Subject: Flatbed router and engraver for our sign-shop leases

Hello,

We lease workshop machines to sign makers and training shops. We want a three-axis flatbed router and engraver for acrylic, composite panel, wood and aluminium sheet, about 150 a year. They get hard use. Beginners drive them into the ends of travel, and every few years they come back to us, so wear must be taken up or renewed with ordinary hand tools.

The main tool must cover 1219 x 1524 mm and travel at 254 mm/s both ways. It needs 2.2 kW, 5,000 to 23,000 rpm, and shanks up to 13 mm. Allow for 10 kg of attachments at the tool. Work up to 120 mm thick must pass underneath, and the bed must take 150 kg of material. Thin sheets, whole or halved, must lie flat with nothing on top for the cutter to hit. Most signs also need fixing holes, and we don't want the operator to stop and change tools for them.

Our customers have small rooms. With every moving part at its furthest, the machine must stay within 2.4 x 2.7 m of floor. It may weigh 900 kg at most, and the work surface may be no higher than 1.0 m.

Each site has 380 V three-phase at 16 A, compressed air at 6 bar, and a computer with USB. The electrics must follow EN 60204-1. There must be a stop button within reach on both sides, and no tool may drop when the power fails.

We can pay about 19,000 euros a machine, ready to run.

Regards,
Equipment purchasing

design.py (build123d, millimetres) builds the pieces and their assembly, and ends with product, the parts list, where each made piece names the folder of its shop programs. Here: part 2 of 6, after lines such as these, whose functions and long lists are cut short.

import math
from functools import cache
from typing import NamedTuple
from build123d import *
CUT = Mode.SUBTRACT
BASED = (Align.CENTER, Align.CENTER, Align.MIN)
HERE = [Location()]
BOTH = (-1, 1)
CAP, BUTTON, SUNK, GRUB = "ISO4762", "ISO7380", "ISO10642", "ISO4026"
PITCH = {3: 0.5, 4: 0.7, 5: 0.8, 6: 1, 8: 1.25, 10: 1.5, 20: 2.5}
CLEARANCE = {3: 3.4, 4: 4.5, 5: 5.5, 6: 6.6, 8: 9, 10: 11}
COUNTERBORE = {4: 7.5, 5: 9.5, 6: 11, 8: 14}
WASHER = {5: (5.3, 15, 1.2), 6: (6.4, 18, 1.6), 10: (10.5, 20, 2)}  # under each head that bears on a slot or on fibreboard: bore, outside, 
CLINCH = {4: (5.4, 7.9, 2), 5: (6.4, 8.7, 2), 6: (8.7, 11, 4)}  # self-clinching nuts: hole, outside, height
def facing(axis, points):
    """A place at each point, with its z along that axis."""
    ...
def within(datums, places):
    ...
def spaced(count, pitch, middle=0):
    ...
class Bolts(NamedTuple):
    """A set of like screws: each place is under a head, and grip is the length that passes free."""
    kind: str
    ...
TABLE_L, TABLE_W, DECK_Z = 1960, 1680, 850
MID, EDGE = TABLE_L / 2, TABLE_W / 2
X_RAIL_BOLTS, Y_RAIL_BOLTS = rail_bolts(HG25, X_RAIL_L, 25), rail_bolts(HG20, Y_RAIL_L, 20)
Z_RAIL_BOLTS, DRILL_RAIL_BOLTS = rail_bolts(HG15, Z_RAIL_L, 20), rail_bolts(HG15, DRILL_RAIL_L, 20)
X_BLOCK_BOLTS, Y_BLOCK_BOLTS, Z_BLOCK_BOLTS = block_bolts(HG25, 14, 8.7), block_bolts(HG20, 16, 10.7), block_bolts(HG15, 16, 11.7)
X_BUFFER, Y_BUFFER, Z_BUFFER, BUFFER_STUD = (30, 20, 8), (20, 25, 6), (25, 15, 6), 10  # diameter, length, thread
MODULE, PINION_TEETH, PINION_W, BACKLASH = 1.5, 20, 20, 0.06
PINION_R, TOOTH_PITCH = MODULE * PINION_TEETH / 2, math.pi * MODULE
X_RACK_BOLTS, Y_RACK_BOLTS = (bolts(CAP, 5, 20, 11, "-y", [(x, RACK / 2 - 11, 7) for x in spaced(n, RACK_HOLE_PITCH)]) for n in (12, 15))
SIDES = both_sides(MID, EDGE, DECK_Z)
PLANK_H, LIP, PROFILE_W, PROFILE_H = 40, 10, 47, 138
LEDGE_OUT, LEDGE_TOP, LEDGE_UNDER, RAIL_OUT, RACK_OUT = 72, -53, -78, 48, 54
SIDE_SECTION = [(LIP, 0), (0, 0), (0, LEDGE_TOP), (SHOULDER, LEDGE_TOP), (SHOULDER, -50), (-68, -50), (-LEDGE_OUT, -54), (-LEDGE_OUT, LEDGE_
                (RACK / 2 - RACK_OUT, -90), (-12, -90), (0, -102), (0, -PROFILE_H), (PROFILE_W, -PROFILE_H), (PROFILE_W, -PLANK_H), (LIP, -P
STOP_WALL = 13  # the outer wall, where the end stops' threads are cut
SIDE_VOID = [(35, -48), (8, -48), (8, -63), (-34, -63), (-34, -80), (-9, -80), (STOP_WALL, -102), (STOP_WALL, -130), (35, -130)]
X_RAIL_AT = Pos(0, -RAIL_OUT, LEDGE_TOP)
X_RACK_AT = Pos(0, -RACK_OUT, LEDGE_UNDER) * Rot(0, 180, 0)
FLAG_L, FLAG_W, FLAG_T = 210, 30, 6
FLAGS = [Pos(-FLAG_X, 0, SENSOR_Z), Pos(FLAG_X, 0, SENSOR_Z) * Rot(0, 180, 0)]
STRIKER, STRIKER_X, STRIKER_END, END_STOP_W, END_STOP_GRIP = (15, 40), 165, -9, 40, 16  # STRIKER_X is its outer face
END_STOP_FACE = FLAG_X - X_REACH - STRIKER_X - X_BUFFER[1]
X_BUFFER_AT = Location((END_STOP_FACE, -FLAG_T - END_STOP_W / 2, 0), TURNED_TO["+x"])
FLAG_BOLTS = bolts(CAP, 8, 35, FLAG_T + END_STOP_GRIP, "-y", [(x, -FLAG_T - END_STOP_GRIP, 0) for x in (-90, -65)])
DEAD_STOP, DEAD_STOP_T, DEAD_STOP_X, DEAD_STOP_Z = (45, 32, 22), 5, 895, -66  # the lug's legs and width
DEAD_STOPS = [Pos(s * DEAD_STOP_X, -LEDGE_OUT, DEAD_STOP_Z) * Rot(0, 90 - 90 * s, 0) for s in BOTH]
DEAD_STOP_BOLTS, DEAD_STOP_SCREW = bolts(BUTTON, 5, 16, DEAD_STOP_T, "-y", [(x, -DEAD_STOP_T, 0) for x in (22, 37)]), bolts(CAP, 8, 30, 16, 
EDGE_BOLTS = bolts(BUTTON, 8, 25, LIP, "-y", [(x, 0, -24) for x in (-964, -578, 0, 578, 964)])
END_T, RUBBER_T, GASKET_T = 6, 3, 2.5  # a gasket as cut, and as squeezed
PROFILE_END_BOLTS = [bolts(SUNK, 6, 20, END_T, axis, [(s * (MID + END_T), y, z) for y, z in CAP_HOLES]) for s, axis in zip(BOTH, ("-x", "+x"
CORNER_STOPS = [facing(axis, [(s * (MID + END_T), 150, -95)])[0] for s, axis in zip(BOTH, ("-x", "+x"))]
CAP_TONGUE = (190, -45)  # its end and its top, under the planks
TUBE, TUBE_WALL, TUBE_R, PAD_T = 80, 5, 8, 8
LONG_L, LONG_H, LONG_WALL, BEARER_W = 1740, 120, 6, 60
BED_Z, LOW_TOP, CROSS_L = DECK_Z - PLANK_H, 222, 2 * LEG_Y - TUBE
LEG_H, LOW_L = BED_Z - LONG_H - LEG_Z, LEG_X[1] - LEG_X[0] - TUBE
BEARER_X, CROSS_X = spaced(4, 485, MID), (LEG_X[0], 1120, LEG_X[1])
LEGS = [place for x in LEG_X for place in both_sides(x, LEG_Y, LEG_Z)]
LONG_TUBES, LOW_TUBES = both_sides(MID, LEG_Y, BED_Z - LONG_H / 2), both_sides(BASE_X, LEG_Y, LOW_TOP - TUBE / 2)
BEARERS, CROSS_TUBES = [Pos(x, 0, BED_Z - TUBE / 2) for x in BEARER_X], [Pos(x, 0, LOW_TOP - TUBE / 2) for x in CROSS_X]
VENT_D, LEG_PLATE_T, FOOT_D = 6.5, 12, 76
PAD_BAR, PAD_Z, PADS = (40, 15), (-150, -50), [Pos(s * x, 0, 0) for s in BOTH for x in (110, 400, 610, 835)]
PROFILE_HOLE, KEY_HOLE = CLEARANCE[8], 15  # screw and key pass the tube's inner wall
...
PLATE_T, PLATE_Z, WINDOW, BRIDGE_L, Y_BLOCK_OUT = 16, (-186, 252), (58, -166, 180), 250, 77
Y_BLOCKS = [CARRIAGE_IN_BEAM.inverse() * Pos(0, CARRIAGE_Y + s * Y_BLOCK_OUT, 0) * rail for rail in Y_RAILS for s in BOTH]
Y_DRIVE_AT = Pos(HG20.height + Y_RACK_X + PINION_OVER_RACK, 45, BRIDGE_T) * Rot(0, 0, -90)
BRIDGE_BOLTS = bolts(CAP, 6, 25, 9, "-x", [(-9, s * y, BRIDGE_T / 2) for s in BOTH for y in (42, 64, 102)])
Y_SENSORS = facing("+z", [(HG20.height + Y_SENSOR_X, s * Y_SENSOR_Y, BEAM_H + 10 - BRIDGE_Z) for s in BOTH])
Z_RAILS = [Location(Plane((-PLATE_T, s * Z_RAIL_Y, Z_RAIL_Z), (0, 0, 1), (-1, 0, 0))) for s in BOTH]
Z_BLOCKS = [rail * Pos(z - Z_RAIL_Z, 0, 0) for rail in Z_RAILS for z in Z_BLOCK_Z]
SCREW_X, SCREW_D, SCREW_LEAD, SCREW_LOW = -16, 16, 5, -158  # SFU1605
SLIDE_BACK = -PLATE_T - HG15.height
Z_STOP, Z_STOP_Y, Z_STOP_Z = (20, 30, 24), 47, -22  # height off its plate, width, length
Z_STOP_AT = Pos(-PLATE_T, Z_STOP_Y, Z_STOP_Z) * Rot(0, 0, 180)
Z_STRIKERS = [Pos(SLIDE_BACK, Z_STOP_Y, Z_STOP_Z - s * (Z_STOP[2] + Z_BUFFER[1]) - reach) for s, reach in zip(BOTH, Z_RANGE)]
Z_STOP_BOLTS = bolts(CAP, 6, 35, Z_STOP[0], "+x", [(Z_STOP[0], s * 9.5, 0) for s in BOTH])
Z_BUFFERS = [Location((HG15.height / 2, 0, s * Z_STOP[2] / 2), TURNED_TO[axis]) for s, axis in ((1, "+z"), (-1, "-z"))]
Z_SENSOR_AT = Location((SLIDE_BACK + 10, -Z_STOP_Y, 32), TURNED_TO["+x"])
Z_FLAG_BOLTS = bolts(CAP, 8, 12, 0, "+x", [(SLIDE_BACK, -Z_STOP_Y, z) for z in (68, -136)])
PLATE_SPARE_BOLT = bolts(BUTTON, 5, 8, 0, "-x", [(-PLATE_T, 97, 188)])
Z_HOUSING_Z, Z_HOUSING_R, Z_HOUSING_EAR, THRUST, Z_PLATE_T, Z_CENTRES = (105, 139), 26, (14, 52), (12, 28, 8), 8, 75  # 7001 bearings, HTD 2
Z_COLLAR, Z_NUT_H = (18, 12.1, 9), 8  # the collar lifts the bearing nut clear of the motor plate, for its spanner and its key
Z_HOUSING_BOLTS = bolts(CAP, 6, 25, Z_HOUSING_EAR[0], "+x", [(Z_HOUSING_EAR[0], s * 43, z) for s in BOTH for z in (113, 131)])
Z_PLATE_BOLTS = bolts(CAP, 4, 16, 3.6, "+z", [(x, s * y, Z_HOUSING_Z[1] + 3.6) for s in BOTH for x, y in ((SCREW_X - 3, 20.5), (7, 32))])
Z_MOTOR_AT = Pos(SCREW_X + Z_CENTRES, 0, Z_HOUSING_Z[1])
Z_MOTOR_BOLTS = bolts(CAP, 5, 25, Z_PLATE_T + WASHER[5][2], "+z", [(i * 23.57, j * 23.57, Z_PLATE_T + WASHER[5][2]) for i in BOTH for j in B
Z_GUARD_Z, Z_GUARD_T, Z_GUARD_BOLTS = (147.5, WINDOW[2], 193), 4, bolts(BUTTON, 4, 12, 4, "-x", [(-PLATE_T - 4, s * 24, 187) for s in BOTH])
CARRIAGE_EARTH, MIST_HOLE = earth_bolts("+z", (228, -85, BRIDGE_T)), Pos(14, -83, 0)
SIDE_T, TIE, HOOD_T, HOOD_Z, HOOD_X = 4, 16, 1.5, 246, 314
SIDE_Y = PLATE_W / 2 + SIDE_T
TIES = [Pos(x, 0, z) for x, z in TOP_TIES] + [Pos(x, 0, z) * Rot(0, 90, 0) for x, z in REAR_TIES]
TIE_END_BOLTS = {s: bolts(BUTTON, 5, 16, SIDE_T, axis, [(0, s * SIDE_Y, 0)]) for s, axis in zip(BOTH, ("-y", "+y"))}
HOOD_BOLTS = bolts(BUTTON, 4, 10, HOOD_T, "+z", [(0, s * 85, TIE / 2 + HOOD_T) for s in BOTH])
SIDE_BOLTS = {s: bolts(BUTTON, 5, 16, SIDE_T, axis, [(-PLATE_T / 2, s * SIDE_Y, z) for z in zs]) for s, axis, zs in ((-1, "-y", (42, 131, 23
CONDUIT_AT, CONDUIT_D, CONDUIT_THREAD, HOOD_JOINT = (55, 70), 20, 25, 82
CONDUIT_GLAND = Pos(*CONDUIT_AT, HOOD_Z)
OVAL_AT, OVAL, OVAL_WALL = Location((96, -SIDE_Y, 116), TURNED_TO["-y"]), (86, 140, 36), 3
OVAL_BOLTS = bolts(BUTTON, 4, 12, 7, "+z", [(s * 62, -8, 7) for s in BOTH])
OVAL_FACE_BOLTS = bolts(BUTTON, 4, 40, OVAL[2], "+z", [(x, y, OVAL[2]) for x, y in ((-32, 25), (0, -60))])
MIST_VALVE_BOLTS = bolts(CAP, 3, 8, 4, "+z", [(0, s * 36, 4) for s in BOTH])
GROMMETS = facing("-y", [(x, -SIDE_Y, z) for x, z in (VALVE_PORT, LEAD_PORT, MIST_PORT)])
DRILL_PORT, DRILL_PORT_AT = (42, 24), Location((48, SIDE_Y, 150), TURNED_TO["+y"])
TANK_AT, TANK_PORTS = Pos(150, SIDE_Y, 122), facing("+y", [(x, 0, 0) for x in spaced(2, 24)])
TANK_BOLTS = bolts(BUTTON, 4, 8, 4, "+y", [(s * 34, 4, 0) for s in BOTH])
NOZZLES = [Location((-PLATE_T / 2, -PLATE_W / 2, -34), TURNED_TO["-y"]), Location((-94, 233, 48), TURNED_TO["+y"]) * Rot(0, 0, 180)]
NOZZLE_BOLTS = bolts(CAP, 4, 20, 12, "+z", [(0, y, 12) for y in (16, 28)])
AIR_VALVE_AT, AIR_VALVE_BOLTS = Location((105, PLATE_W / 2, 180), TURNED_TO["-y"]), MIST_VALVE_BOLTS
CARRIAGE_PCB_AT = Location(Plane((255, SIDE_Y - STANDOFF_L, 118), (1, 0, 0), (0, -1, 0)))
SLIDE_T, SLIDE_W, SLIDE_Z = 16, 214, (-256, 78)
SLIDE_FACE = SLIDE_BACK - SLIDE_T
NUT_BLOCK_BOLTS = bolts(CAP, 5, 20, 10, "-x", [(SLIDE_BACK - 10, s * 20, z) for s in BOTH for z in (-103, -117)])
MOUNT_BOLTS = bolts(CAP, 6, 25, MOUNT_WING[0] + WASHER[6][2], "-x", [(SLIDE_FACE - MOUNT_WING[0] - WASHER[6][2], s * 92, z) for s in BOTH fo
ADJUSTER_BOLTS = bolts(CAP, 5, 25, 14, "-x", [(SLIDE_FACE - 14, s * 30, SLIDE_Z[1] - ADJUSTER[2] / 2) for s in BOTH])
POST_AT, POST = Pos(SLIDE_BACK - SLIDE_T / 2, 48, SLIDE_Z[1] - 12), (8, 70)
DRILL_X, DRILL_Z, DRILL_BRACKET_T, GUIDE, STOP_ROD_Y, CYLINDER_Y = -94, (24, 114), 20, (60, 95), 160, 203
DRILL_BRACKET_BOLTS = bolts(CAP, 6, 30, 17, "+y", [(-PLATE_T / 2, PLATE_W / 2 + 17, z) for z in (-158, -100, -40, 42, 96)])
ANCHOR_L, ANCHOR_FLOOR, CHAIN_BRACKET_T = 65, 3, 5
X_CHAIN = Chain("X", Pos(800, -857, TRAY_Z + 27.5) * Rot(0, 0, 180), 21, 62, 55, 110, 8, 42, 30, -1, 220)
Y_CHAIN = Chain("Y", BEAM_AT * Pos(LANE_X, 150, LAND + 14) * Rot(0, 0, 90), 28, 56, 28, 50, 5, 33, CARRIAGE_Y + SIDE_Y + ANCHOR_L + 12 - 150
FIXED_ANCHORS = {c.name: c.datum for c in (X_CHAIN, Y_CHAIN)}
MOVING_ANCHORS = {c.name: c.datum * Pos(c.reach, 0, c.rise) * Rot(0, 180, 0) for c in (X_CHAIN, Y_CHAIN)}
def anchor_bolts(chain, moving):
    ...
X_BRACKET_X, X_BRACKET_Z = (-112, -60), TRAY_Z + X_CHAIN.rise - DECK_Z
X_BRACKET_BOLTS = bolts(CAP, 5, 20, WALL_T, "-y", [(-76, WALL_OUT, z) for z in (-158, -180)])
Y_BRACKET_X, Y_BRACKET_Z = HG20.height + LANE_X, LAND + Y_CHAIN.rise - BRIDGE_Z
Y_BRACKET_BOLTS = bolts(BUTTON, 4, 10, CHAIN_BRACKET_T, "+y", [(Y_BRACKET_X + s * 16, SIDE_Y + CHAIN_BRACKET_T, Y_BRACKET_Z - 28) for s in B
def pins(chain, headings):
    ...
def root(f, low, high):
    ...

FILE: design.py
@cache
def lay(name, position=0):
    """Each link's heading: flat on its bed, round the loop just short of its stops, then in an even arch to the moving end."""
    chain = X_CHAIN if name == "X" else Y_CHAIN
    step = chain.bend - 1

    def headings(start, turn):
        top = start + turn / step
        return [min(max(k - start, 0) * step, turn) + (180 - turn) * max(k - top, 0) / (chain.links - top) for k in range(chain.links)]

    def turn(start):
        return root(lambda t: pins(chain, headings(start, t))[-1][1] - chain.rise, 120, 180)

    start = root(lambda s: pins(chain, headings(s, turn(s)))[-1][0] - chain.reach - chain.way * position, 0.5, chain.links - 7)
    return headings(start, turn(start))


def link_places(chain):
    return [chain.datum * Pos(x, 0, z) * Rot(0, -a, 0) for (x, z), a in zip(pins(chain, lay(chain.name)), lay(chain.name))]


# ---------------------------------------------------------------- features, used inside a piece's BuildPart
def block(x, y, z, mode=Mode.ADD):
    """A box between two values on each axis."""
    with Locations((sum(x) / 2, sum(y) / 2, sum(z) / 2)):
        Box(abs(x[1] - x[0]), abs(y[1] - y[0]), abs(z[1] - z[0]), mode=mode)


def rounds(places, d, start, end, mode=Mode.ADD):
    """A cylinder at each place, between two values of its z."""
    with Locations(*[place * Pos(0, 0, min(start, end)) for place in places]):
        Cylinder(d / 2, abs(end - start), align=BASED, mode=mode)


def holes(places, d, start, end):
    rounds(places, d, start, end, CUT)


def lead_in(places, d, z, size=0.5):
    """The chamfer at the mouth of a bore that opens toward +z."""
    with Locations(*[place * Pos(0, 0, z - size) for place in places]):
        Cone(d / 2, d / 2 + size, size, align=BASED, mode=CUT)


def clear(screws, sunk=0):
    """Clearance holes, counterbored where the heads lie that far under the face."""
    holes(screws.places, CLEARANCE[screws.d], -screws.grip, 0)
    if sunk:
        holes(screws.places, COUNTERBORE[screws.d], 0, sunk)
    if screws.kind == SUNK:
        lead_in(screws.places, CLEARANCE[screws.d], 0, (2.24 * screws.d + 0.2 - CLEARANCE[screws.d]) / 2)


def slots(screws, travel, turn=0):
    for place in screws.places:
        extrude(Plane(place) * slot(CLEARANCE[screws.d] + travel, CLEARANCE[screws.d], turn), -screws.grip, mode=CUT)


def thread_end(screws):
    return screws.length + 2 * PITCH[screws.d]


def tap(screws, through=0):
    """Tapped holes: through a wall of that thickness, or blind, with the tap drill's room under the thread."""
    if not through:
        holes(screws.places, screws.d - PITCH[screws.d], -thread_end(screws) - 2 * PITCH[screws.d], -screws.grip)
    holes(screws.places, screws.d, -screws.grip - through if through else -thread_end(screws), -screws.grip)


def clinch(screws, t):
    """Holes for self-clinching nuts, where a sheet is too thin to tap."""
    holes(screws.places, CLINCH[screws.d][0], -screws.grip - t, -screws.grip)


def studs(places, d=6):
    """The studs of rubber buffers, as a set of screws."""
    return Bolts("", d, BUFFER_STUD, 0, places)


def slot(length, width, turn=0):
    with BuildSketch(mode=Mode.PRIVATE) as sketch:
        SlotOverall(length, width, rotation=turn)
    return sketch.sketch


def outline(points, radius=0):
    """A closed outline with its corners rounded where a radius is given; a third figure gives a corner its own radius."""
    with BuildSketch(mode=Mode.PRIVATE) as sketch:
        Polygon(*[p[:2] for p in points], align=None)
        for p in points:
            if r := p[2] if len(p) > 2 else radius:
                fillet(sketch.vertices().sort_by_distance((p[0], p[1], 0))[0], r)
    return sketch.sketch


def rectangle(u, v, radius=0):
    return outline([(u[0], v[0]), (u[1], v[0]), (u[1], v[1]), (u[0], v[1])], radius)


def folded(points, t):
    """The section of a sheet whose right-hand face runs through the points, bent at an inside radius of one thickness and a half."""
    ways = [(Vector(b) - Vector(a)).normalized() for a, b in zip(points, points[1:])]
    near, far = [], []
    for p, a, b in zip(points, ways[:1] + ways, ways + ways[-1:]):
        turn = a.cross(b).Z
        q = Vector(p) + Vector(-a.Y - b.Y, a.X + b.X) * (t / (1 + a.dot(b)))
        near.append((*p, 0 if abs(turn) < 1e-9 else 2.5 * t if turn > 0 else 1.5 * t))
        far.append((q.X, q.Y, 0 if abs(turn) < 1e-9 else 1.5 * t if turn > 0 else 2.5 * t))
    return outline(near + far[::-1])


def across(axis, sketch, start, end, mode=Mode.ADD):
    """Extrudes a sketch between two values of an axis. Across x it is drawn in (y, z), across y in (x, z)."""
    plane = {"x": Plane.YZ.offset(min(start, end)), "y": Plane.XZ.offset(-max(start, end)), "z": Plane.XY.offset(min(start, end))}[axis]
    extrude(plane * sketch, abs(end - start), dir=plane.z_dir, mode=mode)


def turned(profile, mode=Mode.ADD):
    """Revolves a profile of (radius, z) about z."""
    revolve(Plane.XZ * outline(profile), Axis.Z, mode=mode)


def tube_section(w, h, wall, r):
    with BuildSketch(mode=Mode.PRIVATE) as sketch:
        RectangleRounded(w, h, r)
        RectangleRounded(w - 2 * wall, h - 2 * wall, r - wall, mode=CUT)
    return sketch.sketch


def span(size, middle=0):
    return (middle - size / 2, middle + size / 2)


# ================================================================ base
def make_leg():
    with BuildPart() as leg:
        across("z", tube_section(TUBE, TUBE, TUBE_WALL, TUBE_R), 0, LEG_H)
        tap(PANEL_BOLTS.laid_on(PANELS[0]).seen_from(LEGS[0]), TUBE_WALL)
        tap(STARTER_BOLTS.laid_on(STARTER_AT).seen_from(LEGS[0]), TUBE_WALL)
        holes(facing("+y", [(0, TUBE / 2, LEG_H / 2)]), VENT_D, -TUBE_WALL, 0)
    return leg.part


def make_leg_plate():
    with BuildPart() as plate:
        across("z", rectangle(span(TUBE), span(TUBE), TUBE_R), -LEG_PLATE_T, 0)
        holes(HERE, 20, -LEG_PLATE_T, 0)  # M20
    return plate.part


def make_long_tube():
    with BuildPart() as tube:
        across("x", tube_section(TUBE, LONG_H, LONG_WALL, TUBE_R), *span(LONG_L))
        places = PROFILE_BOLTS.laid_on(SIDES[0]).seen_from(LONG_TUBES[0]).places
        holes(places, PROFILE_HOLE, -LONG_WALL, 0)
        holes(places, KEY_HOLE, 1, TUBE)
        tap(PLANK_BOLTS.seen_from(LONG_TUBES[0]), LONG_WALL)
    return tube.part


def make_profile_pad():
    back = PROFILE_W + PAD_T
    with BuildPart() as pad:
        block(span(PAD_BAR[0]), (back - PAD_BAR[1], back), PAD_Z)
        block(span(PAD_BAR[0]), (0, PROFILE_W), (-PROFILE_H, 0), CUT)
        holes(PAD_BOLTS.places, PROFILE_HOLE, -PAD_BOLTS.grip, 0)
    return pad.part


def make_box_hanger():
    with BuildPart() as tube:
        across("z", tube_section(*HANGER, TUBE_WALL, TUBE_R), *HANGER_Z)
        tap(BOX_BOLTS.laid_on(BOX_AT).seen_from(HANGERS[0]), TUBE_WALL)
        tap(BASE_EARTH, TUBE_WALL)
    return tube.part


def make_deck_bearer():
    with BuildPart() as tube:
        across("y", tube_section(BEARER_W, TUBE, LONG_WALL, TUBE_R), *span(CROSS_L))
        tap(PLANK_BOLTS.seen_from(BEARERS[0]), LONG_WALL)
        holes(facing("-z", [(0, 0, -TUBE / 2)]), VENT_D, -LONG_WALL, 0)
    return tube.part


def make_low_tube():
    with BuildPart() as tube:
        across("x", tube_section(TUBE, TUBE, TUBE_WALL, TUBE_R), *span(LOW_L))
        tap(JUNCTION_BOLTS.laid_on(JUNCTION_AT).seen_from(LOW_TUBES[0]), TUBE_WALL)
        holes(facing("-z", [(0, 0, -TUBE / 2)]), VENT_D, -TUBE_WALL, 0)
    return tube.part


def make_cross_tube():
    with BuildPart() as tube:
        across("y", tube_section(TUBE, TUBE, TUBE_WALL, TUBE_R), *span(CROSS_L))
        tap(SHELF_BOLTS.laid_on(SHELF_AT).seen_from(CROSS_TUBES[1]), TUBE_WALL)
        holes(facing("-z", [(0, 0, -TUBE / 2)]), VENT_D, -TUBE_WALL, 0)
    return tube.part


def make_side_panel():
    with BuildPart() as panel:
        with BuildSketch(Plane.XZ):
            with Locations((0, PANEL_H / 2)):
                RectangleRounded(PANEL_L, PANEL_H, 5)
            with Locations(*[(x, z) for x in spaced(4, VENT_PITCH) for z in VENT_ROWS]):
                SlotOverall(*VENT_SLOT, mode=CUT)
            for x, length in LOW_SLOTS:
                with Locations((x, LOW_ROW)):
                    SlotOverall(length, VENT_SLOT[1], mode=CUT)
        extrude(amount=PANEL_T)
        clear(PANEL_BOLTS)
        clinch(TRAY_BOLTS.laid_on(TRAY_AT).seen_from(PANELS[0]), PANEL_T)
    return panel.part


def make_shelf():
    with BuildPart() as shelf:
        across("z", rectangle((0, SHELF[0]), SHELF[1:], 5), 0, SHELF_T)
        clear(SHELF_BOLTS)
        holes(BLOWER_BOLTS.laid_on(BLOWER_AT).seen_from(SHELF_AT).behind(0), CLEARANCE[BLOWER_BOLTS.d], 0, SHELF_T)
        holes([SHELF_GLAND], GLAND_HOLE, -SHELF_T, 0)
    return shelf.part


def make_chain_tray():
    with BuildPart() as tray:
        across("x", folded([(0, -TRAY_FLANGES[0]), (0, 0), (-TRAY_W, 0), (-TRAY_W, -TRAY_FLANGES[1])], TRAY_T), 0, TRAY_X[1] - TRAY_X[0])
        clear(TRAY_BOLTS)
        clinch(DUCT_BOLTS, TRAY_T)
        clinch(anchor_bolts(X_CHAIN, False).laid_on(FIXED_ANCHORS["X"]).seen_from(TRAY_AT), TRAY_T)
    return tray.part


def make_cable_duct():
    with BuildPart() as duct:
        across("x", folded([(-1, DUCT_H), (-TRAY_W - DUCT_T, DUCT_H), (-TRAY_W - DUCT_T, -TRAY_FLANGES[1])], DUCT_T), DUCT_X, TRAY_X[1] - TRAY_X[0])
        clear(DUCT_BOLTS)
    return duct.part


def make_side_profile():
    with BuildPart() as profile:
        across("x", outline(SIDE_SECTION), *span(TABLE_L))
        across("x", outline(SIDE_VOID), *span(TABLE_L), CUT)
        tap(X_RAIL_BOLTS.laid_on(X_RAIL_AT))
        tap(X_RACK_BOLTS.laid_on(X_RACK_AT))
        tap(PROFILE_BOLTS, 12)
        tap(FLAG_BOLTS.laid_on(*FLAGS), STOP_WALL)
        tap(BRACKET_BOLTS.laid_on(*BRACKETS), LIP)
        clear(EDGE_BOLTS)
        for screws in (*PROFILE_END_BOLTS, DEAD_STOP_BOLTS.laid_on(*DEAD_STOPS)):
            tap(screws)
    return profile.part


END_EDGE = [(0, 0), (0, LEDGE_TOP), (-66, LEDGE_TOP), (-66, LEDGE_UNDER), (0, -PROFILE_H)]


def make_end_plate():
    with BuildPart() as plate:
        across("x", outline([(y - EDGE, z) for y, z in END_EDGE] + [(EDGE - y, z) for y, z in END_EDGE[::-1]], 3), -END_T, 0)
        clear(PLANK_END_BOLTS[0].seen_from(END_PLATE_AT))
        for side, screws, stop in zip(SIDES, PROFILE_END_BOLTS, CORNER_STOPS):
            clear(screws.laid_on(side).seen_from(END_PLATE_AT))
            holes([END_PLATE_AT.inverse() * side * stop], PANEL_HOLE, -END_T, 0)
    return plate.part


def profile_cap(s):
    """Closes the rear end of a side profile, and carries a stop button on its tongue."""
    end, top = CAP_TONGUE
    with BuildPart() as cap:
        across("x", outline(END_EDGE + [(end, -PROFILE_H), (end, top), (62, top), (62, 0)], 3), 0, s * END_T)
        clear(PROFILE_END_BOLTS[s > 0].seen_from(Pos(s * MID, 0, 0)))
        holes([Pos(-s * MID, 0, 0) * CORNER_STOPS[s > 0]], PANEL_HOLE, -END_T, 0)
    return cap.part


def make_near_profile_cap():
    return profile_cap(1)


def make_far_profile_cap():
    return profile_cap(-1)


def make_limit_flag():
    with BuildPart() as flag:
        block(span(FLAG_L), (-FLAG_T, 0), span(FLAG_W))
        clear(FLAG_BOLTS)
    return flag.part


def make_end_stop():
    """Lies on a flag and carries an X buffer."""
    with BuildPart() as stop:
        block((-FLAG_L / 2, END_STOP_FACE), (-FLAG_T - END_STOP_W, -FLAG_T), span(FLAG_W))
        clear(FLAG_BOLTS, END_STOP_W)
        tap(studs([X_BUFFER_AT], X_BUFFER[2]))
    return stop.part


def make_dead_stop():
    along, out, width = DEAD_STOP
    with BuildPart() as lug:
        across("z", folded([(along, 0), (0, 0), (0, -out)], DEAD_STOP_T), *span(width))
        clear(DEAD_STOP_BOLTS)
        tap(DEAD_STOP_SCREW, DEAD_STOP_T)
    return lug.part


# ================================================================ deck and vacuum
def half_slot(middle):
    foot, side, mouth = (middle - w / 2 for w in (SLOT_GAP, SLOT_W, SLOT_MOUTH))
    return [(foot, 0), (foot, PLANK_FOOT), (side, PLANK_FOOT), (side, PLANK_H - SLOT_LIP), (mouth, PLANK_H - SLOT_LIP), (mouth, PLANK_H)]


def plank_section(width):
    """The outline and the two chambers of a plank; half a T-slot lies on each side."""
    edge, side, web = half_slot(width / 2), (width - SLOT_W) / 2, PLANK_WALL / 2
    room = [(web, PLANK_WALL), (side - PLANK_WALL, PLANK_WALL), (side - PLANK_WALL, PLANK_H - PLANK_WALL), (web, PLANK_H - PLANK_WALL), (web, 27), (4.5, 24.5), (4.5, 15.5), (web, 13)]
    return edge + [(-y, z) for y, z in edge[::-1]], [room, [(-y, z) for y, z in room[::-1]]]


def chambers(width):
    return [s * (width - SLOT_W) / 4 for s in BOTH]


def plank(width):
    edge, rooms = plank_section(width)
    with BuildPart() as piece:
        across("x", outline(edge), 0, PLANK_L)
        for room in rooms:
            across("x", outline(room), 0, PLANK_L, CUT)
        holes(facing("+z", [(x, y, PLANK_H) for x in SUCTION_X for y in chambers(width)]), SUCTION_D, -PLANK_WALL, 0)
        holes(facing("-z", [(PIPE_X - GASKET_T, y, 0) for y in chambers(width)]), PORT_D, -PLANK_WALL, 0)
        for screws in PLANK_END_BOLTS:
            tap(screws._replace(places=screws.places[3:4]).seen_from(WIDE_PLANKS[3]))
    return piece.part


def make_wide_plank():
    return plank(WIDE)


def make_narrow_plank():
    return plank(NARROW)


EDGE_PLANK_SECTION = [(LIP, 0), (LIP, -PLANK_H)] + [(y, z - PLANK_H) for y, z in half_slot(EDGE + SLOT_Y[0])]
EDGE_PLANK_VOID = [(LIP + 7, -6), (LIP + 7, -12), (LIP + EDGE_RIB, -17), (LIP + EDGE_RIB, -34), (62, -34), (62, -6)]


def make_edge_plank():
    with BuildPart() as piece:
        across("x", outline(EDGE_PLANK_SECTION), *span(TABLE_L))
        across("x", outline(EDGE_PLANK_VOID), *span(TABLE_L), CUT)
        tap(EDGE_BOLTS, EDGE_RIB)
    return piece.part


def make_clamp_strip():
    with BuildPart() as strip:
        block(STRIP_X, span(STRIP[0]), (0, STRIP[1]))
        holes([Pos(x, 0, 0) for x in [PIPE_X + s * ZONE_BOLT_X for s in BOTH] + BEARER_X], CLEARANCE[PLANK_BOLTS.d], 0, STRIP[1])
    return strip.part


def notch_slots():
    """Leaves the T-slots open, for their nuts to go in and their chips to come out."""
    for y in SLOT_Y:
        block((-END_T, END_T), span(SLOT_W, y), (-SLOT_NOTCH, 0), CUT)


def make_end_gasket():
    with BuildPart() as gasket:
        block(span(RUBBER_T, GASKET_T / 2), span(2 * SLOT_Y[-1]), (-PLANK_H, 0))
        notch_slots()
        holes(PLANK_END_BOLTS[0].seen_from(END_PLATE_AT).places, CLEARANCE[5], -END_T - RUBBER_T, 0)
    return gasket.part


def make_rear_strip():
    with BuildPart() as strip:
        across("x", rectangle(span(2 * SLOT_Y[-1]), (-PLANK_H, 0), 3), 0, END_T)
        notch_slots()
        clear(PLANK_END_BOLTS[1].seen_from(REAR_STRIP_AT))
    return strip.part


def make_zone_plate():
    """Leads each valve to the chambers of its planks."""
    with BuildPart() as plate:
        block(span(ZONE_W), span(ZONE_L), (-ZONE_T, 0))
        for zone in ZONES:
            across("z", rectangle(span(ZONE_POCKET), zone, 9), -ZONE_DEPTH, 0, CUT)
        holes([Pos(0, y, 0) for y in VALVE_Y], BRANCH_D + GLUE_GAP, -ZONE_T, 0)
        tap(ZONE_BOLTS, ZONE_T)
    return plate.part


def make_zone_gasket():
    with BuildPart() as gasket:
        block(span(ZONE_W), span(ZONE_L), span(RUBBER_T, GASKET_T / 2))
        holes([Pos(0, y + v, 0) for ys, width in ((WIDE_Y, WIDE), (NARROW_Y, NARROW)) for y in ys for v in chambers(width)], PORT_D, -RUBBER_T, RUBBER_T)
        holes(ZONE_BOLTS.places, CLEARANCE[ZONE_BOLTS.d], -ZONE_BOLTS.length, 0)
    return gasket.part


def pipe(d, wall, length, branches=()):
    with BuildPart() as piece:
        rounds(HERE, d, 0, length)
        holes(HERE, d - 2 * wall, 0, length)
        if branches:
            holes(facing("-y", [(0, 0, z) for z in branches]), 25, 0, d)
    return piece.part


def make_manifold():
    return pipe(MAIN_D, MAIN_WALL, MANIFOLD_L, [y - VALVE_Y[0] - ELBOW_R for y in VALVE_Y[1:]])


def make_short_pipe():
    return pipe(MAIN_D, MAIN_WALL, SHORT_PIPE_L)


def make_suction_pipe():
    return pipe(MAIN_D, MAIN_WALL, SUCTION_L)


def make_riser():
    return pipe(BRANCH_D, BRANCH_WALL, RISER_L)


def make_nipple():
    return pipe(BRANCH_D, BRANCH_WALL, NIPPLE_L)


def make_base_board():
    """Leads the vacuum from the planks up to the spoilboard; the lands between its channels keep the zones apart."""
    with BuildPart() as board:
        block(span(BOARD_L), (-BOARD_W, 0), (0, BOARD_T))
        for y in [y + v for y in WIDE_Y for v in chambers(WIDE) if y + v < 0] + NARROW_Y[:2]:  # a channel over each row of suction holes
            for z in (0, BOARD_T - CHANNEL[2]):
                across("z", rectangle(span(CHANNEL[0]), span(CHANNEL[1], y), 14), z, z + CHANNEL[2], CUT)
            holes([Pos(x - BOARD_X, y, 0) for x in SUCTION_X], AIR_D, 0, BOARD_T)
        clear(BOARD_BOLTS)
    return board.part

def make_spoilboard():
    """A bleeder board: both faces are skimmed and bare, so the vacuum draws through its porous core; only its edges and screw holes are sealed."""
    with BuildPart() as board:
        block(span(BOARD_L - 2 * SKIN_BACK), (-BOARD_W, 0), (0, SKIN_T))
        screws = BOARD_BOLTS.seen_from(Pos(0, 0, 2 * BOARD_T))
        clear(screws)
        holes(screws.places, SKIN_RECESS, -WASHER[screws.d][2], SKIN_T)
    return board.part


def edge_bracket(reach):
    top = WORK_Z - DECK_Z + BRACKET_T
    with BuildPart() as bracket:
        across("x", folded([(reach, top), (-BRACKET_T, top), (-BRACKET_T, -BRACKET_DOWN)], BRACKET_T), *span(BRACKET_W))
        clear(BRACKET_BOLTS)
    return bracket.part


def make_long_edge_bracket():
    return edge_bracket(BRACKET_REACH[0])


def make_short_edge_bracket():
    return edge_bracket(BRACKET_REACH[1])


# ================================================================ control box
def make_box_shell():
    front = BOX_D - BOX_T
    with BuildPart() as shell:
        across("y", folded([(front, BOX_H), (0, BOX_H), (0, 0), (front, 0)], BOX_T), *span(BOX_W))
        clear(BOX_BOLTS)
        for screws in (BOX_EARTH, *BACK_BOLTS):
            clinch(screws, BOX_T)
        holes(within([MOTION_PCB_AT], standoffs(MOTION_PCB)), STANDOFF_D, 0, BOX_T)
        holes(BOX_GLANDS, GLAND_HOLE, -BOX_T, 0)
    return shell.part


def make_box_front():
    """The frame on which the door seals."""
    with BuildPart() as frame:
        across("x", rectangle(span(BOX_W), (0, BOX_H), 1), BOX_D - BOX_T, BOX_D)
        across("x", rectangle(span(BOX_OPENING[0]), span(BOX_OPENING[1], BOX_H / 2), 6), BOX_D - BOX_T, BOX_D, CUT)
        clinch(DOOR_BOLTS, BOX_T)
    return frame.part


def box_side(s, filter_at):
    """A side wall with the opening for its filter."""
    wall, corner, (x, _, z) = (s * BOX_W / 2, s * (BOX_W / 2 - BOX_T)), 1.5 * BOX_T + 0.5, filter_at.position
    across("y", outline([(BOX_T, BOX_T, corner), (BOX_D - BOX_T, BOX_T), (BOX_D - BOX_T, BOX_H - BOX_T), (BOX_T, BOX_H - BOX_T, corner)]), *wall)
    across("y", rectangle(span(FILTER_HOLE, x), span(FILTER_HOLE, z), 8), *wall, CUT)
    clinch(FILTER_BOLTS.laid_on(filter_at), BOX_T)


def make_box_entry_side():
    with BuildPart() as side:
        box_side(-1, OUTLET_AT)
        across("y", rectangle(span(ENTRY[0], ENTRY_X[3]), span(ENTRY[1], ENTRY_Z), 4), -BOX_W / 2, BOX_T - BOX_W / 2, CUT)
        clinch(ENTRY_BOLTS, BOX_T)
    return side.part


def make_box_fan_side():
    with BuildPart() as side:
        box_side(1, FAN_AT)
    return side.part


def make_box_door():
    back, low, high = DOOR_X - DOOR_FLANGE, -DOOR_OVER, BOX_H + DOOR_OVER
    with BuildPart() as door:
        across("y", folded([(back, low), (DOOR_X, low), (DOOR_X, high), (back, high)], BOX_T), *span(BOX_W - 2))
        clinch(DOOR_EARTH, BOX_T)
        clear(DOOR_BOLTS)
        holes([ISOLATOR_AT, RESET_AT], PANEL_HOLE, -BOX_T, 0)
    return door.part


def make_door_spacer():
    return make_ring(CLEARANCE[DOOR_BOLTS.d], 9, DOOR_GAP)


def circuit_board(size):
    with BuildPart() as board:
        block(span(size[0]), span(size[1]), (0, PCB_T))
        holes(pcb_bolts(size).places, 3.2, -PCB_T, 0)
    return board.part


def make_motion_board():
    return circuit_board(MOTION_PCB)


def make_gantry_board():
    return circuit_board(GANTRY_PCB)


def make_carriage_board():
    return circuit_board(CARRIAGE_PCB)


# ================================================================ gantry
def make_foot_plate():
    with BuildPart() as plate:
        across("z", rectangle(span(FOOT_L), (FOOT_OUT, FOOT_IN), 3), FOOT_LOW, FOOT_TOP)
        block(span(FOOT_L), (FOOT_SHOULDER, FOOT_IN), (FOOT_LOW, FOOT_Z), CUT)
        clear(X_BLOCK_BOLTS.laid_on(*X_BLOCKS), FOOT_T)
        for screws in FOOT_COVER_BOLTS.values():
            tap(screws, FOOT_T)
    return plate.part


def make_drive_wall():
    """Carries the transmission and the switches, and hangs from the foot plate."""
    half = [(250, FOOT_LOW), (250, SKIRT_NOSE + 4), (105, WALL_LOW), (47, WALL_LOW), (47, X_MOTOR_Z + MOTOR_CORNER), (MOTOR_CORNER, X_MOTOR_Z + MOTOR_CORNER), (MOTOR_CORNER, -156)]
    with BuildPart() as wall:
        across("y", outline(half + [(-x, z) for x, z in half[::-1]], 4), WALL_OUT, WALL_OUT + WALL_T)
        block(span(WALL_SEAT_W), (WALL_OUT, WALL_SEAT), (WALL_LOW, FOOT_LOW), CUT)
        holes([X_DRIVE_AT], PINION_HOLE, -WALL_T, 0)
        holes(X_SENSORS, 12, 0, X_SENSOR_L)  # M12 x 1
        for screws in (HOUSING_BOLTS.laid_on(X_DRIVE_AT), MESH_BOLTS.laid_on(X_DRIVE_AT * X_MESH_AT), *SKIRT_BOLTS.values()):
            tap(screws, WALL_T)
        clear(X_BRACKET_BOLTS)
    return wall.part


def make_striker():
    with BuildPart() as striker:
        block(span(STRIKER[0]), (WALL_OUT + WALL_T, STRIKER_END), span(STRIKER[1]))
    return striker.part


def make_cheek():
    top = UP_TOP - 1  # clear of the beam, which bears on the milled top alone
    with BuildPart() as cheek:
        across("x", outline([(UP_IN, FOOT_TOP), (UP_IN, top), (UP_OUT, top), (UP_OUT, UP_LOW), (WALL_OUT, UP_LOW), (WALL_OUT, FOOT_TOP)]), *span(CHEEK_T))
        for screws in (COVER_BOLTS, GUARD_BOLTS):
            tap(screws.seen_from(Pos((UP_W - CHEEK_T) / 2, 0, 0)))
    return cheek.part


def make_upright_web():
    with BuildPart() as web:
        block(span(UP_W - 2 * CHEEK_T), (UP_IN - CHEEK_T, UP_IN), (FOOT_TOP, UP_TOP - TOP_T))
        for screws in (studs(within([GANTRY_PCB_AT], standoffs(GANTRY_PCB)), 3), GANTRY_EARTH):
            tap(screws, CHEEK_T)
    return web.part


def make_upright_top():
    with BuildPart() as top:
        block(span(UP_W - 2 * CHEEK_T), (UP_OUT, UP_IN), (UP_TOP - TOP_T, UP_TOP))
        slots(BEAM_BOLTS, SPAN_PLAY, 90)
        holes(DOWELS, DOWEL_SEAT, -1, TOP_T)
        holes([Pos(s * LOOM_AT[0], LOOM_AT[1], UP_TOP) for s in BOTH], LOOM_D, -TOP_T, 0)
    return top.part


def foot_cover(s):
    start, end, top = s * UP_W / 2, s * (UP_W / 2 + SKIRT_L), FOOT_TOP + COVER_T
    with BuildPart() as cover:
        across("x", folded([(-10, top), (WALL_OUT - COVER_T, top), (WALL_OUT - COVER_T, UP_LOW)], COVER_T), start + s * 0.5, end)
        across("y", outline([(end, SKIRT_NOSE), (start + s * 6, UP_LOW), (end, UP_LOW)]), WALL_OUT - COVER_T, WALL_OUT, CUT)
        clear(FOOT_COVER_BOLTS[s])
        clear(SKIRT_BOLTS[s])
    return cover.part


def make_left_foot_cover():
    return foot_cover(-1)


def make_right_foot_cover():
    return foot_cover(1)


def upright_cover(s, large=(), small=()):
    half = s * UP_W / 2
    with BuildPart() as cover:
        across("y", outline([(half, UP_TOP, 1), (-half, UP_TOP, 1), (-half, UP_LOW + 5), (-half / 2, COVER_LOW), (half, COVER_LOW)], 8), UP_OUT - COVER_T, UP_OUT)
        clear(COVER_BOLTS)
        for places, d in ((large, PANEL_HOLE), (small, SMALL_HOLE)):
            if places:
                holes(places, d, -COVER_T, 0)
        if small:
            clinch(CLIP_BOLTS, COVER_T)
            clinch(SPARE_BOLTS, COVER_T)
    return cover.part


def make_near_upright_cover():
    return upright_cover(1, [GAUGE_AT, SELECTOR_AT, REGULATOR_AT], [COUPLING_AT, TOGGLE_AT])


def make_far_upright_cover():
    return upright_cover(-1)


GUARD_NECK = UP_W / 2 - 14
GUARD_TROUGH = [(GUARD_NECK, UP_LOW), (GUARD_NECK, GUARD_LOW), (-52, GUARD_LOW), (-GUARD_NECK, UP_LOW)]


def belt_guard(s):
    """Closes an upright from below."""
    section = [(UP_W / 2, UP_LOW), *GUARD_TROUGH, (-UP_W / 2, UP_LOW)]
    with BuildPart() as guard:
        across("y", folded([(s * x, z) for x, z in section[::s]], GUARD_T), UP_OUT + 0.5, WALL_OUT)
        clear(GUARD_BOLTS)
    return guard.part


def make_near_belt_guard():
    return belt_guard(1)


def make_far_belt_guard():
    return belt_guard(-1)


def guard_port(more=0):
    """The notch for the cables, wider all round by so much."""
    (x, _, z), (height, width) = GUARD_PORT_AT.position, GUARD_PORT
    half, floor, top = width / 2 + more, z - height / 2 - more, WALL_LOW - 0.5
    return outline([(x - half, top), (x - half, floor, half - 4), (x + half, floor, half - 4), (x + half, top)])


def guard_back(s):
    """Closes a belt guard toward the table, round the motor; the near one lets the cables in."""
    top, notch, floor = WALL_LOW - 0.5, BIG_MOTOR[0] / 2 + 2, X_MOTOR_Z - BIG_MOTOR[0] / 2 - TENSION / 2
    half = [(MOTOR_CORNER, floor, 2), (MOTOR_CORNER, X_MOTOR_Z - MOTOR_CORNER, 3), (notch, X_MOTOR_Z - MOTOR_CORNER, 2), (notch, top, 1)]
    edge = [(GUARD_NECK, top, 1), *[(*p, 3) for p in GUARD_TROUGH[1:3]], GUARD_TROUGH[3], (-GUARD_NECK, top, 1), *[(-x, z, r) for x, z, r in half[::-1]], *half]
    with BuildPart() as back:
        across("y", outline([(s * x, *rest) for x, *rest in edge[::-s]]), WALL_OUT - GUARD_T, WALL_OUT)
        if s > 0:
            across("y", guard_port(), WALL_OUT - GUARD_T, WALL_OUT, CUT)
    return back.part


def make_near_guard_back():
    return guard_back(1)


def make_far_guard_back():
    return guard_back(-1)


def make_tag():
    with BuildPart() as tag:
        across("z", rectangle(span(TAG[0]), span(TAG[1]), 2), 0, TAG[2])
    return tag.part


def make_beam():
    ends = [BEAM_AT.inverse() * upright for upright in UPRIGHTS]
    with BuildPart() as beam:
        across("y", outline(BEAM_SECTION), *span(BEAM_L))
        for void in BEAM_VOIDS:
            across("y", outline(void), *span(BEAM_L), CUT)
        tap(Y_RAIL_BOLTS.laid_on(Y_RAILS[0]), 12)
        tap(Y_RAIL_BOLTS.laid_on(Y_RAILS[1]))
        tap(Y_RACK_BOLTS.laid_on(Y_RACK_AT), RACK_PAD - 147)
        tap(BEAM_BOLTS.laid_on(*ends), FLOOR_PAD)
        tap(RAIL_END_BOLTS.laid_on(*RAIL_ENDS), 12)
        tap(anchor_bolts(Y_CHAIN, False).laid_on(FIXED_ANCHORS["Y"]).seen_from(BEAM_AT), LAND - 147)
        for screws in (STOP_BOLTS.laid_on(*STOP_BLOCKS), Y_FLAG_BOLTS, *BEAM_COVER_BOLTS):
            tap(screws)
        holes([ends[0] * DOWELS[0]], DOWEL[0], 0, 2 * TOP_T - 1)
        extrude(Plane(ends[0] * DOWELS[1]) * slot(*DOWEL_SLOT, 90), 2 * TOP_T - 1, mode=CUT)
        holes([Pos(UP_W / 2 + LOOM_AT[0], s * (EDGE - LOOM_AT[1]), 0) for s in BOTH], LOOM_D, 0, FLOOR_PAD)
        across("z", rectangle(span(CABLE_SLOT[0], LANE_X), span(*CABLE_SLOT[1:]), 12), 140, LAND, CUT)
    return beam.part


def make_beam_cover():
    with BuildPart() as cover:
        across("y", outline([(0, 0, 1), (BEAM_D, 0, 1), (BEAM_D, BEAM_H, CROWN_R), (REAR_LIP, BEAM_H, 3), (REAR_LIP - 1, LAND, 3), (FRONT_LIP + 12, LAND, 8), (FRONT_LIP, BEAM_H, 8), (0, BEAM_H, LIP_R)]), -COVER_T, 0)
        clear(BEAM_COVER_BOLTS[0].seen_from(BEAM_ENDS[0]))
        holes([BEAM_ENDS[0].inverse() * STOP_BUTTONS[0]], PANEL_HOLE, -COVER_T, 0)
    return cover.part


def make_stop_block():
    with BuildPart() as stop:
        block(span(STOP_BLOCK[0]), (0, STOP_BLOCK[1]), (0, STOP_BLOCK[2]))
        clear(STOP_BOLTS, STOP_BLOCK[2])
        tap(studs(STOP_BUFFER))
    return stop.part


def make_rail_end():
    r, h = RAIL_END[0] / 2, RAIL_END[1]
    with BuildPart() as collar:
        turned([(4.5, 0), (r, 0), (r, h - 1), (r - 1, h), (4.5, h)])
    return collar.part


def make_x_chain_bracket():
    low, inner = X_BRACKET_Z - CHAIN_BRACKET_T, WALL_OUT + WALL_T
    with BuildPart() as bracket:
        across("x", folded([(inner, -146), (inner, low), (38, low)], CHAIN_BRACKET_T), *X_BRACKET_X)
        tap(X_BRACKET_BOLTS, CHAIN_BRACKET_T)
        tap(anchor_bolts(X_CHAIN, True).laid_on(MOVING_ANCHORS["X"]).seen_from(UPRIGHTS[0]), CHAIN_BRACKET_T)
    return bracket.part


# ================================================================ transmission
def make_drive_housing():
    with BuildPart() as housing:
        across("z", rectangle((-HOUSING_BACK, WING_END), span(HOUSING_W), 6), 0, HOUSING_H)
        block((HOUSING_FRONT, WING_END), span(HOUSING_W), (0, HOUSING_H - WING_T), CUT)
        holes(HERE, BEARING_RELIEF, 0, HOUSING_H)
        holes(HERE, BEARING_D, BEARING_FLOOR, HOUSING_H)  # H7
        lead_in(HERE, BEARING_D, HOUSING_H)
        extrude(Plane(MOTOR_AT) * slot(BIG_MOTOR[2] + 0.2 + TENSION, BIG_MOTOR[2] + 0.2), WING_T, mode=CUT)
        slots(MOTOR_BOLTS.laid_on(MOTOR_AT), TENSION)
        clear(HOUSING_BOLTS, HOUSING_H)
        tap(RETAINER_BOLTS)
        tap(MESH_STUD.laid_on(X_MESH_AT, Y_MESH_AT))
    return housing.part


def make_mesh_block():
    length, width, height = MESH_BLOCK
    with BuildPart() as piece:
        block((MESH_GAP, MESH_GAP + length), span(width), (0, height))
        holes(MESH_STUD.places, CLEARANCE[MESH_STUD.d], MESH_GAP, MESH_GAP + length)
        clear(MESH_BOLTS)
    return piece.part


def make_motor_nut():
    square, height, corner = MOTOR_NUT
    with BuildPart() as nut:
        across("z", rectangle(span(square), span(square), corner), 0, height)
        holes(HERE, MOTOR_BOLTS.d, 0, height)  # M6
    return nut.part


def make_bearing_retainer():
    with BuildPart() as ring:
        rounds(HERE, RETAINER_D, HOUSING_H, HOUSING_H + RETAINER_T)
        holes(HERE, BEARING_RELIEF, HOUSING_H, HOUSING_H + RETAINER_T)
        clear(RETAINER_BOLTS)
    return ring.part


SPACER_L = HOUSING_H - BEARING_FLOOR - 2 * BEARING_W
OUTER_SPACER, INNER_SPACER = (BEARING_D - 0.2, BEARING_RELIEF), (COLLAR_D, BEARING_BORE + 0.2)


def make_outer_spacer():
    return pipe(OUTER_SPACER[0], (OUTER_SPACER[0] - OUTER_SPACER[1]) / 2, SPACER_L)


def make_inner_spacer():
    return pipe(INNER_SPACER[0], (INNER_SPACER[0] - INNER_SPACER[1]) / 2, SPACER_L)


def make_pulley_spacer():
    return make_ring(*INNER_SPACER[::-1], PULLEY_Z - HOUSING_H)


def pinion_teeth():
    base, tip, foot = PINION_R * math.cos(math.radians(20)), PINION_R + MODULE, PINION_R - 1.25 * MODULE

    def involute(r):
        a = math.acos(base / r)
        return math.tan(a) - a

    def flank(r, middle, side):
        a = middle + side * ((TOOTH_PITCH / 2 - BACKLASH) / (2 * PINION_R) + involute(PINION_R) - involute(max(r, base)))
        return (r * math.cos(a), r * math.sin(a))

    radii, step = [base + (tip - base) * k / 4 for k in range(5)], 2 * math.pi / PINION_TEETH
    with BuildSketch(mode=Mode.PRIVATE) as sketch:
        with BuildLine():
            for a in (k * step for k in range(PINION_TEETH)):
                for side in BOTH:
                    Line(flank(foot, a, side), flank(base, a, side))
                    Spline(*[flank(r, a, side) for r in radii])
                RadiusArc(flank(tip, a, -1), flank(tip, a, 1), -tip)
                RadiusArc(flank(foot, a, 1), flank(foot, a + step, -1), -foot)
        make_face()
    return sketch.sketch


PINION_SPAN = span(PINION_W, -OVERHANG)
PULLEY_SEAT, SEAT_END, SEAT_RADIUS, RELIEF_D, RELIEF_W = BEARING_BORE - 0.02, HUB_END - 2.5, 0.5, 10.5, 2
FLAT_SPAN = (HUB_END - HUB_L, SEAT_END)
SHAFT_PROFILE = [(COLLAR_D / 2 + 2, PINION_SPAN[1]), (COLLAR_D / 2, PINION_SPAN[1], 1), (COLLAR_D / 2, BEARING_FLOOR), (BEARING_BORE / 2, BEARING_FLOOR, SEAT_RADIUS), (BEARING_BORE / 2, HOUSING_H + 1), (PULLEY_SEAT / 2, HOUSING_H + 1),
                 (PULLEY_SEAT / 2, SEAT_END - 0.5), (PULLEY_SEAT / 2 - 0.5, SEAT_END), (6, SEAT_END), (6, SHAFT_END - 0.8), (5.2, SHAFT_END)]


def make_pinion_shaft():
    with BuildPart() as shaft:
        across("z", pinion_teeth(), *PINION_SPAN)
        turned([(0, PINION_SPAN[1] - 1), (COLLAR_D / 2 + 2, PINION_SPAN[1] - 1)] + SHAFT_PROFILE + [(0, SHAFT_END)])  # k5 for the bearings, M12 x 1 at the end
        turned([(r, SEAT_END + z) for r, z in ((RELIEF_D / 2, 0), (7, 0), (7, RELIEF_W), (RELIEF_D / 2, RELIEF_W))], CUT)
        block((FLAT_AT, BEARING_BORE), span(BEARING_BORE), FLAT_SPAN, CUT)
    return shaft.part


# ================================================================ carriage
def make_carriage_plate():
    with BuildPart() as plate:
        block((-PLATE_T, 0), span(PLATE_W), PLATE_Z)
        across("x", rectangle(span(WINDOW[0]), WINDOW[1:], 7), -PLATE_T, 0, CUT)
        clear(Y_BLOCK_BOLTS.laid_on(*Y_BLOCKS[:2]), PLATE_T)
        clear(BRIDGE_BOLTS, PLATE_T)
        for screws in (Z_RAIL_BOLTS.laid_on(*Z_RAILS), Z_STOP_BOLTS.laid_on(Z_STOP_AT), Z_HOUSING_BOLTS, Z_GUARD_BOLTS, PLATE_SPARE_BOLT):
            tap(screws, PLATE_T)
        holes([Z_SENSOR_AT], 12, 0, SENSOR_L)  # M12 x 1
        for screws in (*SIDE_BOLTS.values(), DRILL_BRACKET_BOLTS, NOZZLE_BOLTS.laid_on(NOZZLES[0])):
            tap(screws)
    return plate.part


def make_bridge():
    """Rides on the top rail and carries the Y transmission."""
    half, motor = PLATE_W / 2, (Y_DRIVE_AT * MOTOR_AT).position
    with BuildPart() as bridge:
        across("z", outline([(0, -half), (BRIDGE_L, -half), (BRIDGE_L, half), (0, half), (0, 31), (20, 31, 7), (20, -31, 7), (0, -31)]), 0, BRIDGE_T)
        across("z", rectangle(span(BIG_MOTOR[0] + 5, motor.X), span(BIG_MOTOR[0] + 6, motor.Y), 7), 0, BRIDGE_T, CUT)
        holes([Y_DRIVE_AT], PINION_HOLE, -BRIDGE_T, 0)
        holes(Y_SENSORS, 12, 0, SENSOR_L)  # M12 x 1
        clear(Y_BLOCK_BOLTS.laid_on(*Y_BLOCKS[2:]), BRIDGE_T)
        holes([MIST_HOLE], 6.5, 0, BRIDGE_T)
        for screws in (HOUSING_BOLTS.laid_on(Y_DRIVE_AT), MESH_BOLTS.laid_on(Y_DRIVE_AT * Y_MESH_AT), CARRIAGE_EARTH):
            tap(screws, BRIDGE_T)
        tap(BRIDGE_BOLTS)
    return bridge.part


def carriage_side():
    with BuildSketch(mode=Mode.PRIVATE) as sketch:
        with BuildLine():
            roof = ThreePointArc((-PLATE_T, PLATE_Z[1]), (135, 253), (320, 229))
            Polyline(roof @ 1, (316, 29), (-PLATE_T, 15), roof @ 0)
        make_face()
        fillet(sketch.vertices().sort_by(Axis.X)[-2:], 6)
    return sketch.sketch


def make_near_carriage_side():
    with BuildPart() as side:
        across("y", carriage_side(), -SIDE_Y, -PLATE_W / 2)
        clear(SIDE_BOLTS[-1])
        clear(TIE_END_BOLTS[-1].laid_on(*TIES))
        for screws in (OVAL_BOLTS, OVAL_FACE_BOLTS, MIST_VALVE_BOLTS):
            tap(screws.laid_on(OVAL_AT), SIDE_T)
        holes(GROMMETS, SMALL_HOLE, -SIDE_T, 0)
    return side.part

def make_far_carriage_side():
    with BuildPart() as side:
        across("y", carriage_side(), PLATE_W / 2, SIDE_Y)
        block((-PLATE_T, -1), (PLATE_W / 2, SIDE_Y), (PLATE_Z[0], DRILL_Z[0]))  # a tongue under the drill bracket
        across("y", rectangle(span(50, Y_BRACKET_X), span(26, Y_BRACKET_Z + Y_CHAIN.height / 2), 5), PLATE_W / 2, SIDE_Y, CUT)
        extrude(Plane(DRILL_PORT_AT) * slot(*DRILL_PORT), -SIDE_T, mode=CUT)  # air and power to the drilling head
        holes(within([TANK_AT], TANK_PORTS), SMALL_HOLE, -SIDE_T, 0)
        for screws in (SIDE_BOLTS[1], TIE_END_BOLTS[1].laid_on(*TIES), DRILL_BRACKET_BOLTS):
            clear(screws)
        for screws in (Y_BRACKET_BOLTS, AIR_VALVE_BOLTS.laid_on(AIR_VALVE_AT), TANK_BOLTS.laid_on(TANK_AT)):
            tap(screws, SIDE_T)
        holes(within([CARRIAGE_PCB_AT], standoffs(CARRIAGE_PCB)), STANDOFF_D, 0, SIDE_T)
    return side.part


def make_tie_bar():
    with BuildPart() as bar:
        block(span(TIE), span(PLATE_W), span(TIE))
        for screws in TIE_END_BOLTS.values():
            tap(screws)
        tap(HOOD_BOLTS, TIE)
    return bar.part


def make_hood():
    with BuildPart() as hood:
        across("y", folded([(HOOD_X, 32), (HOOD_X, 226), (185, HOOD_Z), (HOOD_JOINT + 1, HOOD_Z)], HOOD_T), *span(PLATE_W - 1))
        clear(HOOD_BOLTS.laid_on(*TIES[1:]))
    return hood.part


def make_hood_front():
    """Holds the spindle's conduit, and stays when the hood comes off."""
    with BuildPart() as strip:
        across("z", rectangle((1, HOOD_JOINT), span(PLATE_W - 1), 2), HOOD_Z - HOOD_T, HOOD_Z)
        clear(HOOD_BOLTS.laid_on(TIES[0]))
        holes([CONDUIT_GLAND], CONDUIT_THREAD + 0.5, -HOOD_T, 0)
    return strip.part


def make_y_chain_bracket():
    with BuildPart() as bracket:
        across("x", folded([(SIDE_Y + 54, Y_BRACKET_Z), (SIDE_Y, Y_BRACKET_Z), (SIDE_Y, Y_BRACKET_Z - 38)], CHAIN_BRACKET_T), *span(Y_CHAIN.width, Y_BRACKET_X))
        clear(Y_BRACKET_BOLTS)
        tap(anchor_bolts(Y_CHAIN, True).laid_on(MOVING_ANCHORS["Y"]).seen_from(CARRIAGE_AT), CHAIN_BRACKET_T)
    return bracket.part


def make_valve_cover():
    """The oval shell over the mist valve."""
    w, h, depth = OVAL
    with BuildPart() as cover:
        across("z", slot(h, w, 90), 0, depth)
        fillet(cover.edges().group_by(Axis.Z)[-1], 5)
        across("z", rectangle(span(144), span(18, -8), 6), 0, OVAL_BOLTS.grip)
        across("z", rectangle(span(w + 18), span(18, -8), 2), 0, depth - 8)
        across("z", slot(h - 2 * OVAL_WALL, w - 2 * OVAL_WALL, 90), 0, depth - OVAL_WALL, CUT)
        rounds(OVAL_FACE_BOLTS.places, 10, -depth, -1)
        holes(facing("+x", [(w / 2 - 8, -26, 16)]), 10, 0, 12)
        clear(OVAL_BOLTS)
        clear(OVAL_FACE_BOLTS)
    return cover.part


def make_z_belt_guard():
    """The round black cap over the ball screw's pulley."""
    (low, top, flange), axis = Z_GUARD_Z, [Pos(SCREW_X, 0, 0)]
    with BuildPart() as guard:
        rounds(axis, 2 * Z_HOUSING_R, low, top)
        fillet(guard.edges().group_by(Axis.Z)[-1], 2)
        block((-PLATE_T, Z_HOUSING_R), span(2 * Z_HOUSING_R), (low, top), CUT)
        across("x", rectangle(span(WINDOW[0] + 4), (low, flange), 3), -PLATE_T - Z_GUARD_T, -PLATE_T)
        holes(axis, 2 * (Z_HOUSING_R - Z_GUARD_T), low, top - Z_GUARD_T)
        clear(Z_GUARD_BOLTS)
    return guard.part


def z_nose(rear):
    """Round in front of the ball screw, and as wide as that back to the given points."""
    with BuildSketch(mode=Mode.PRIVATE) as sketch:
        add(outline([(SCREW_X, Z_HOUSING_R), (SCREW_X, -Z_HOUSING_R)] + [(p[0], -p[1], *p[2:]) for p in rear] + rear[::-1]))
        with Locations((SCREW_X, 0)):
            Circle(Z_HOUSING_R)
    return sketch.sketch


THRUST_NIP = 0.03  # the bore is cut this much short of the measured pair, so the motor plate clamps the outer rings
THRUST_Z = Z_HOUSING_Z[1] - 2 * THRUST[2] + THRUST_NIP


def make_z_bearing_housing():
    axis, (t, half) = [Pos(SCREW_X, 0, 0)], Z_HOUSING_EAR
    with BuildPart() as housing:
        across("z", z_nose([(0, Z_HOUSING_R), (0, half), (t, half)]), *Z_HOUSING_Z)
        holes([Pos(-2, s * (Z_HOUSING_R + 2), 0) for s in BOTH], 8.5, *Z_HOUSING_Z)  # corner reliefs for the cutter
        holes(axis, 23.5, *Z_HOUSING_Z)
        holes(axis, THRUST[1], THRUST_Z, Z_HOUSING_Z[1])  # H7
        lead_in(axis, THRUST[1], Z_HOUSING_Z[1])
        clear(Z_HOUSING_BOLTS)
        tap(Z_PLATE_BOLTS)
    return housing.part


def make_z_motor_plate():
    """Clamps the thrust bearings and carries the Z motor."""
    low = Z_HOUSING_Z[1]
    with BuildPart() as plate:
        across("z", z_nose([(1, Z_HOUSING_R, 4.5), (1, 39, 3), (94, 39, 5)]), low, low + Z_PLATE_T)
        holes([Pos(SCREW_X, 0, low)], 23.5, 0, Z_PLATE_T)
        extrude(Plane(Z_MOTOR_AT) * slot(SMALL_MOTOR[2] + 0.4 + TENSION, SMALL_MOTOR[2] + 0.4), Z_PLATE_T, mode=CUT)
        slots(Z_MOTOR_BOLTS.laid_on(Z_MOTOR_AT), TENSION)
        clear(Z_PLATE_BOLTS, Z_PLATE_T)
    return plate.part


def make_z_collar():
    outside, bore, length = Z_COLLAR
    return make_ring(bore, outside, length)


def make_z_stop():
    height, width, length = Z_STOP
    with BuildPart() as stop:
        block((0, height), span(width), span(length))
        clear(Z_STOP_BOLTS)
        tap(studs(Z_BUFFERS[:1]), length)
    return stop.part


# ================================================================ Z slide
def make_slide_plate():
    with BuildPart() as plate:
        block((SLIDE_FACE, SLIDE_BACK), span(SLIDE_W), SLIDE_Z)
        clear(Z_BLOCK_BOLTS.laid_on(*Z_BLOCKS), SLIDE_T)
        clear(NUT_BLOCK_BOLTS, SLIDE_T)
        for screws in (MOUNT_BOLTS, ADJUSTER_BOLTS, Z_STOP_BOLTS.laid_on(*Z_STRIKERS), Z_FLAG_BOLTS):
            tap(screws, SLIDE_T)
        holes(facing("-x", [(SLIDE_FACE, s * 85, SLIDE_Z[0] + 14) for s in BOTH]), 6, -SLIDE_T, 0)  # M6, for a dust foot
        holes([POST_AT], DOWEL_SEAT, -2, POST[1])
    return plate.part
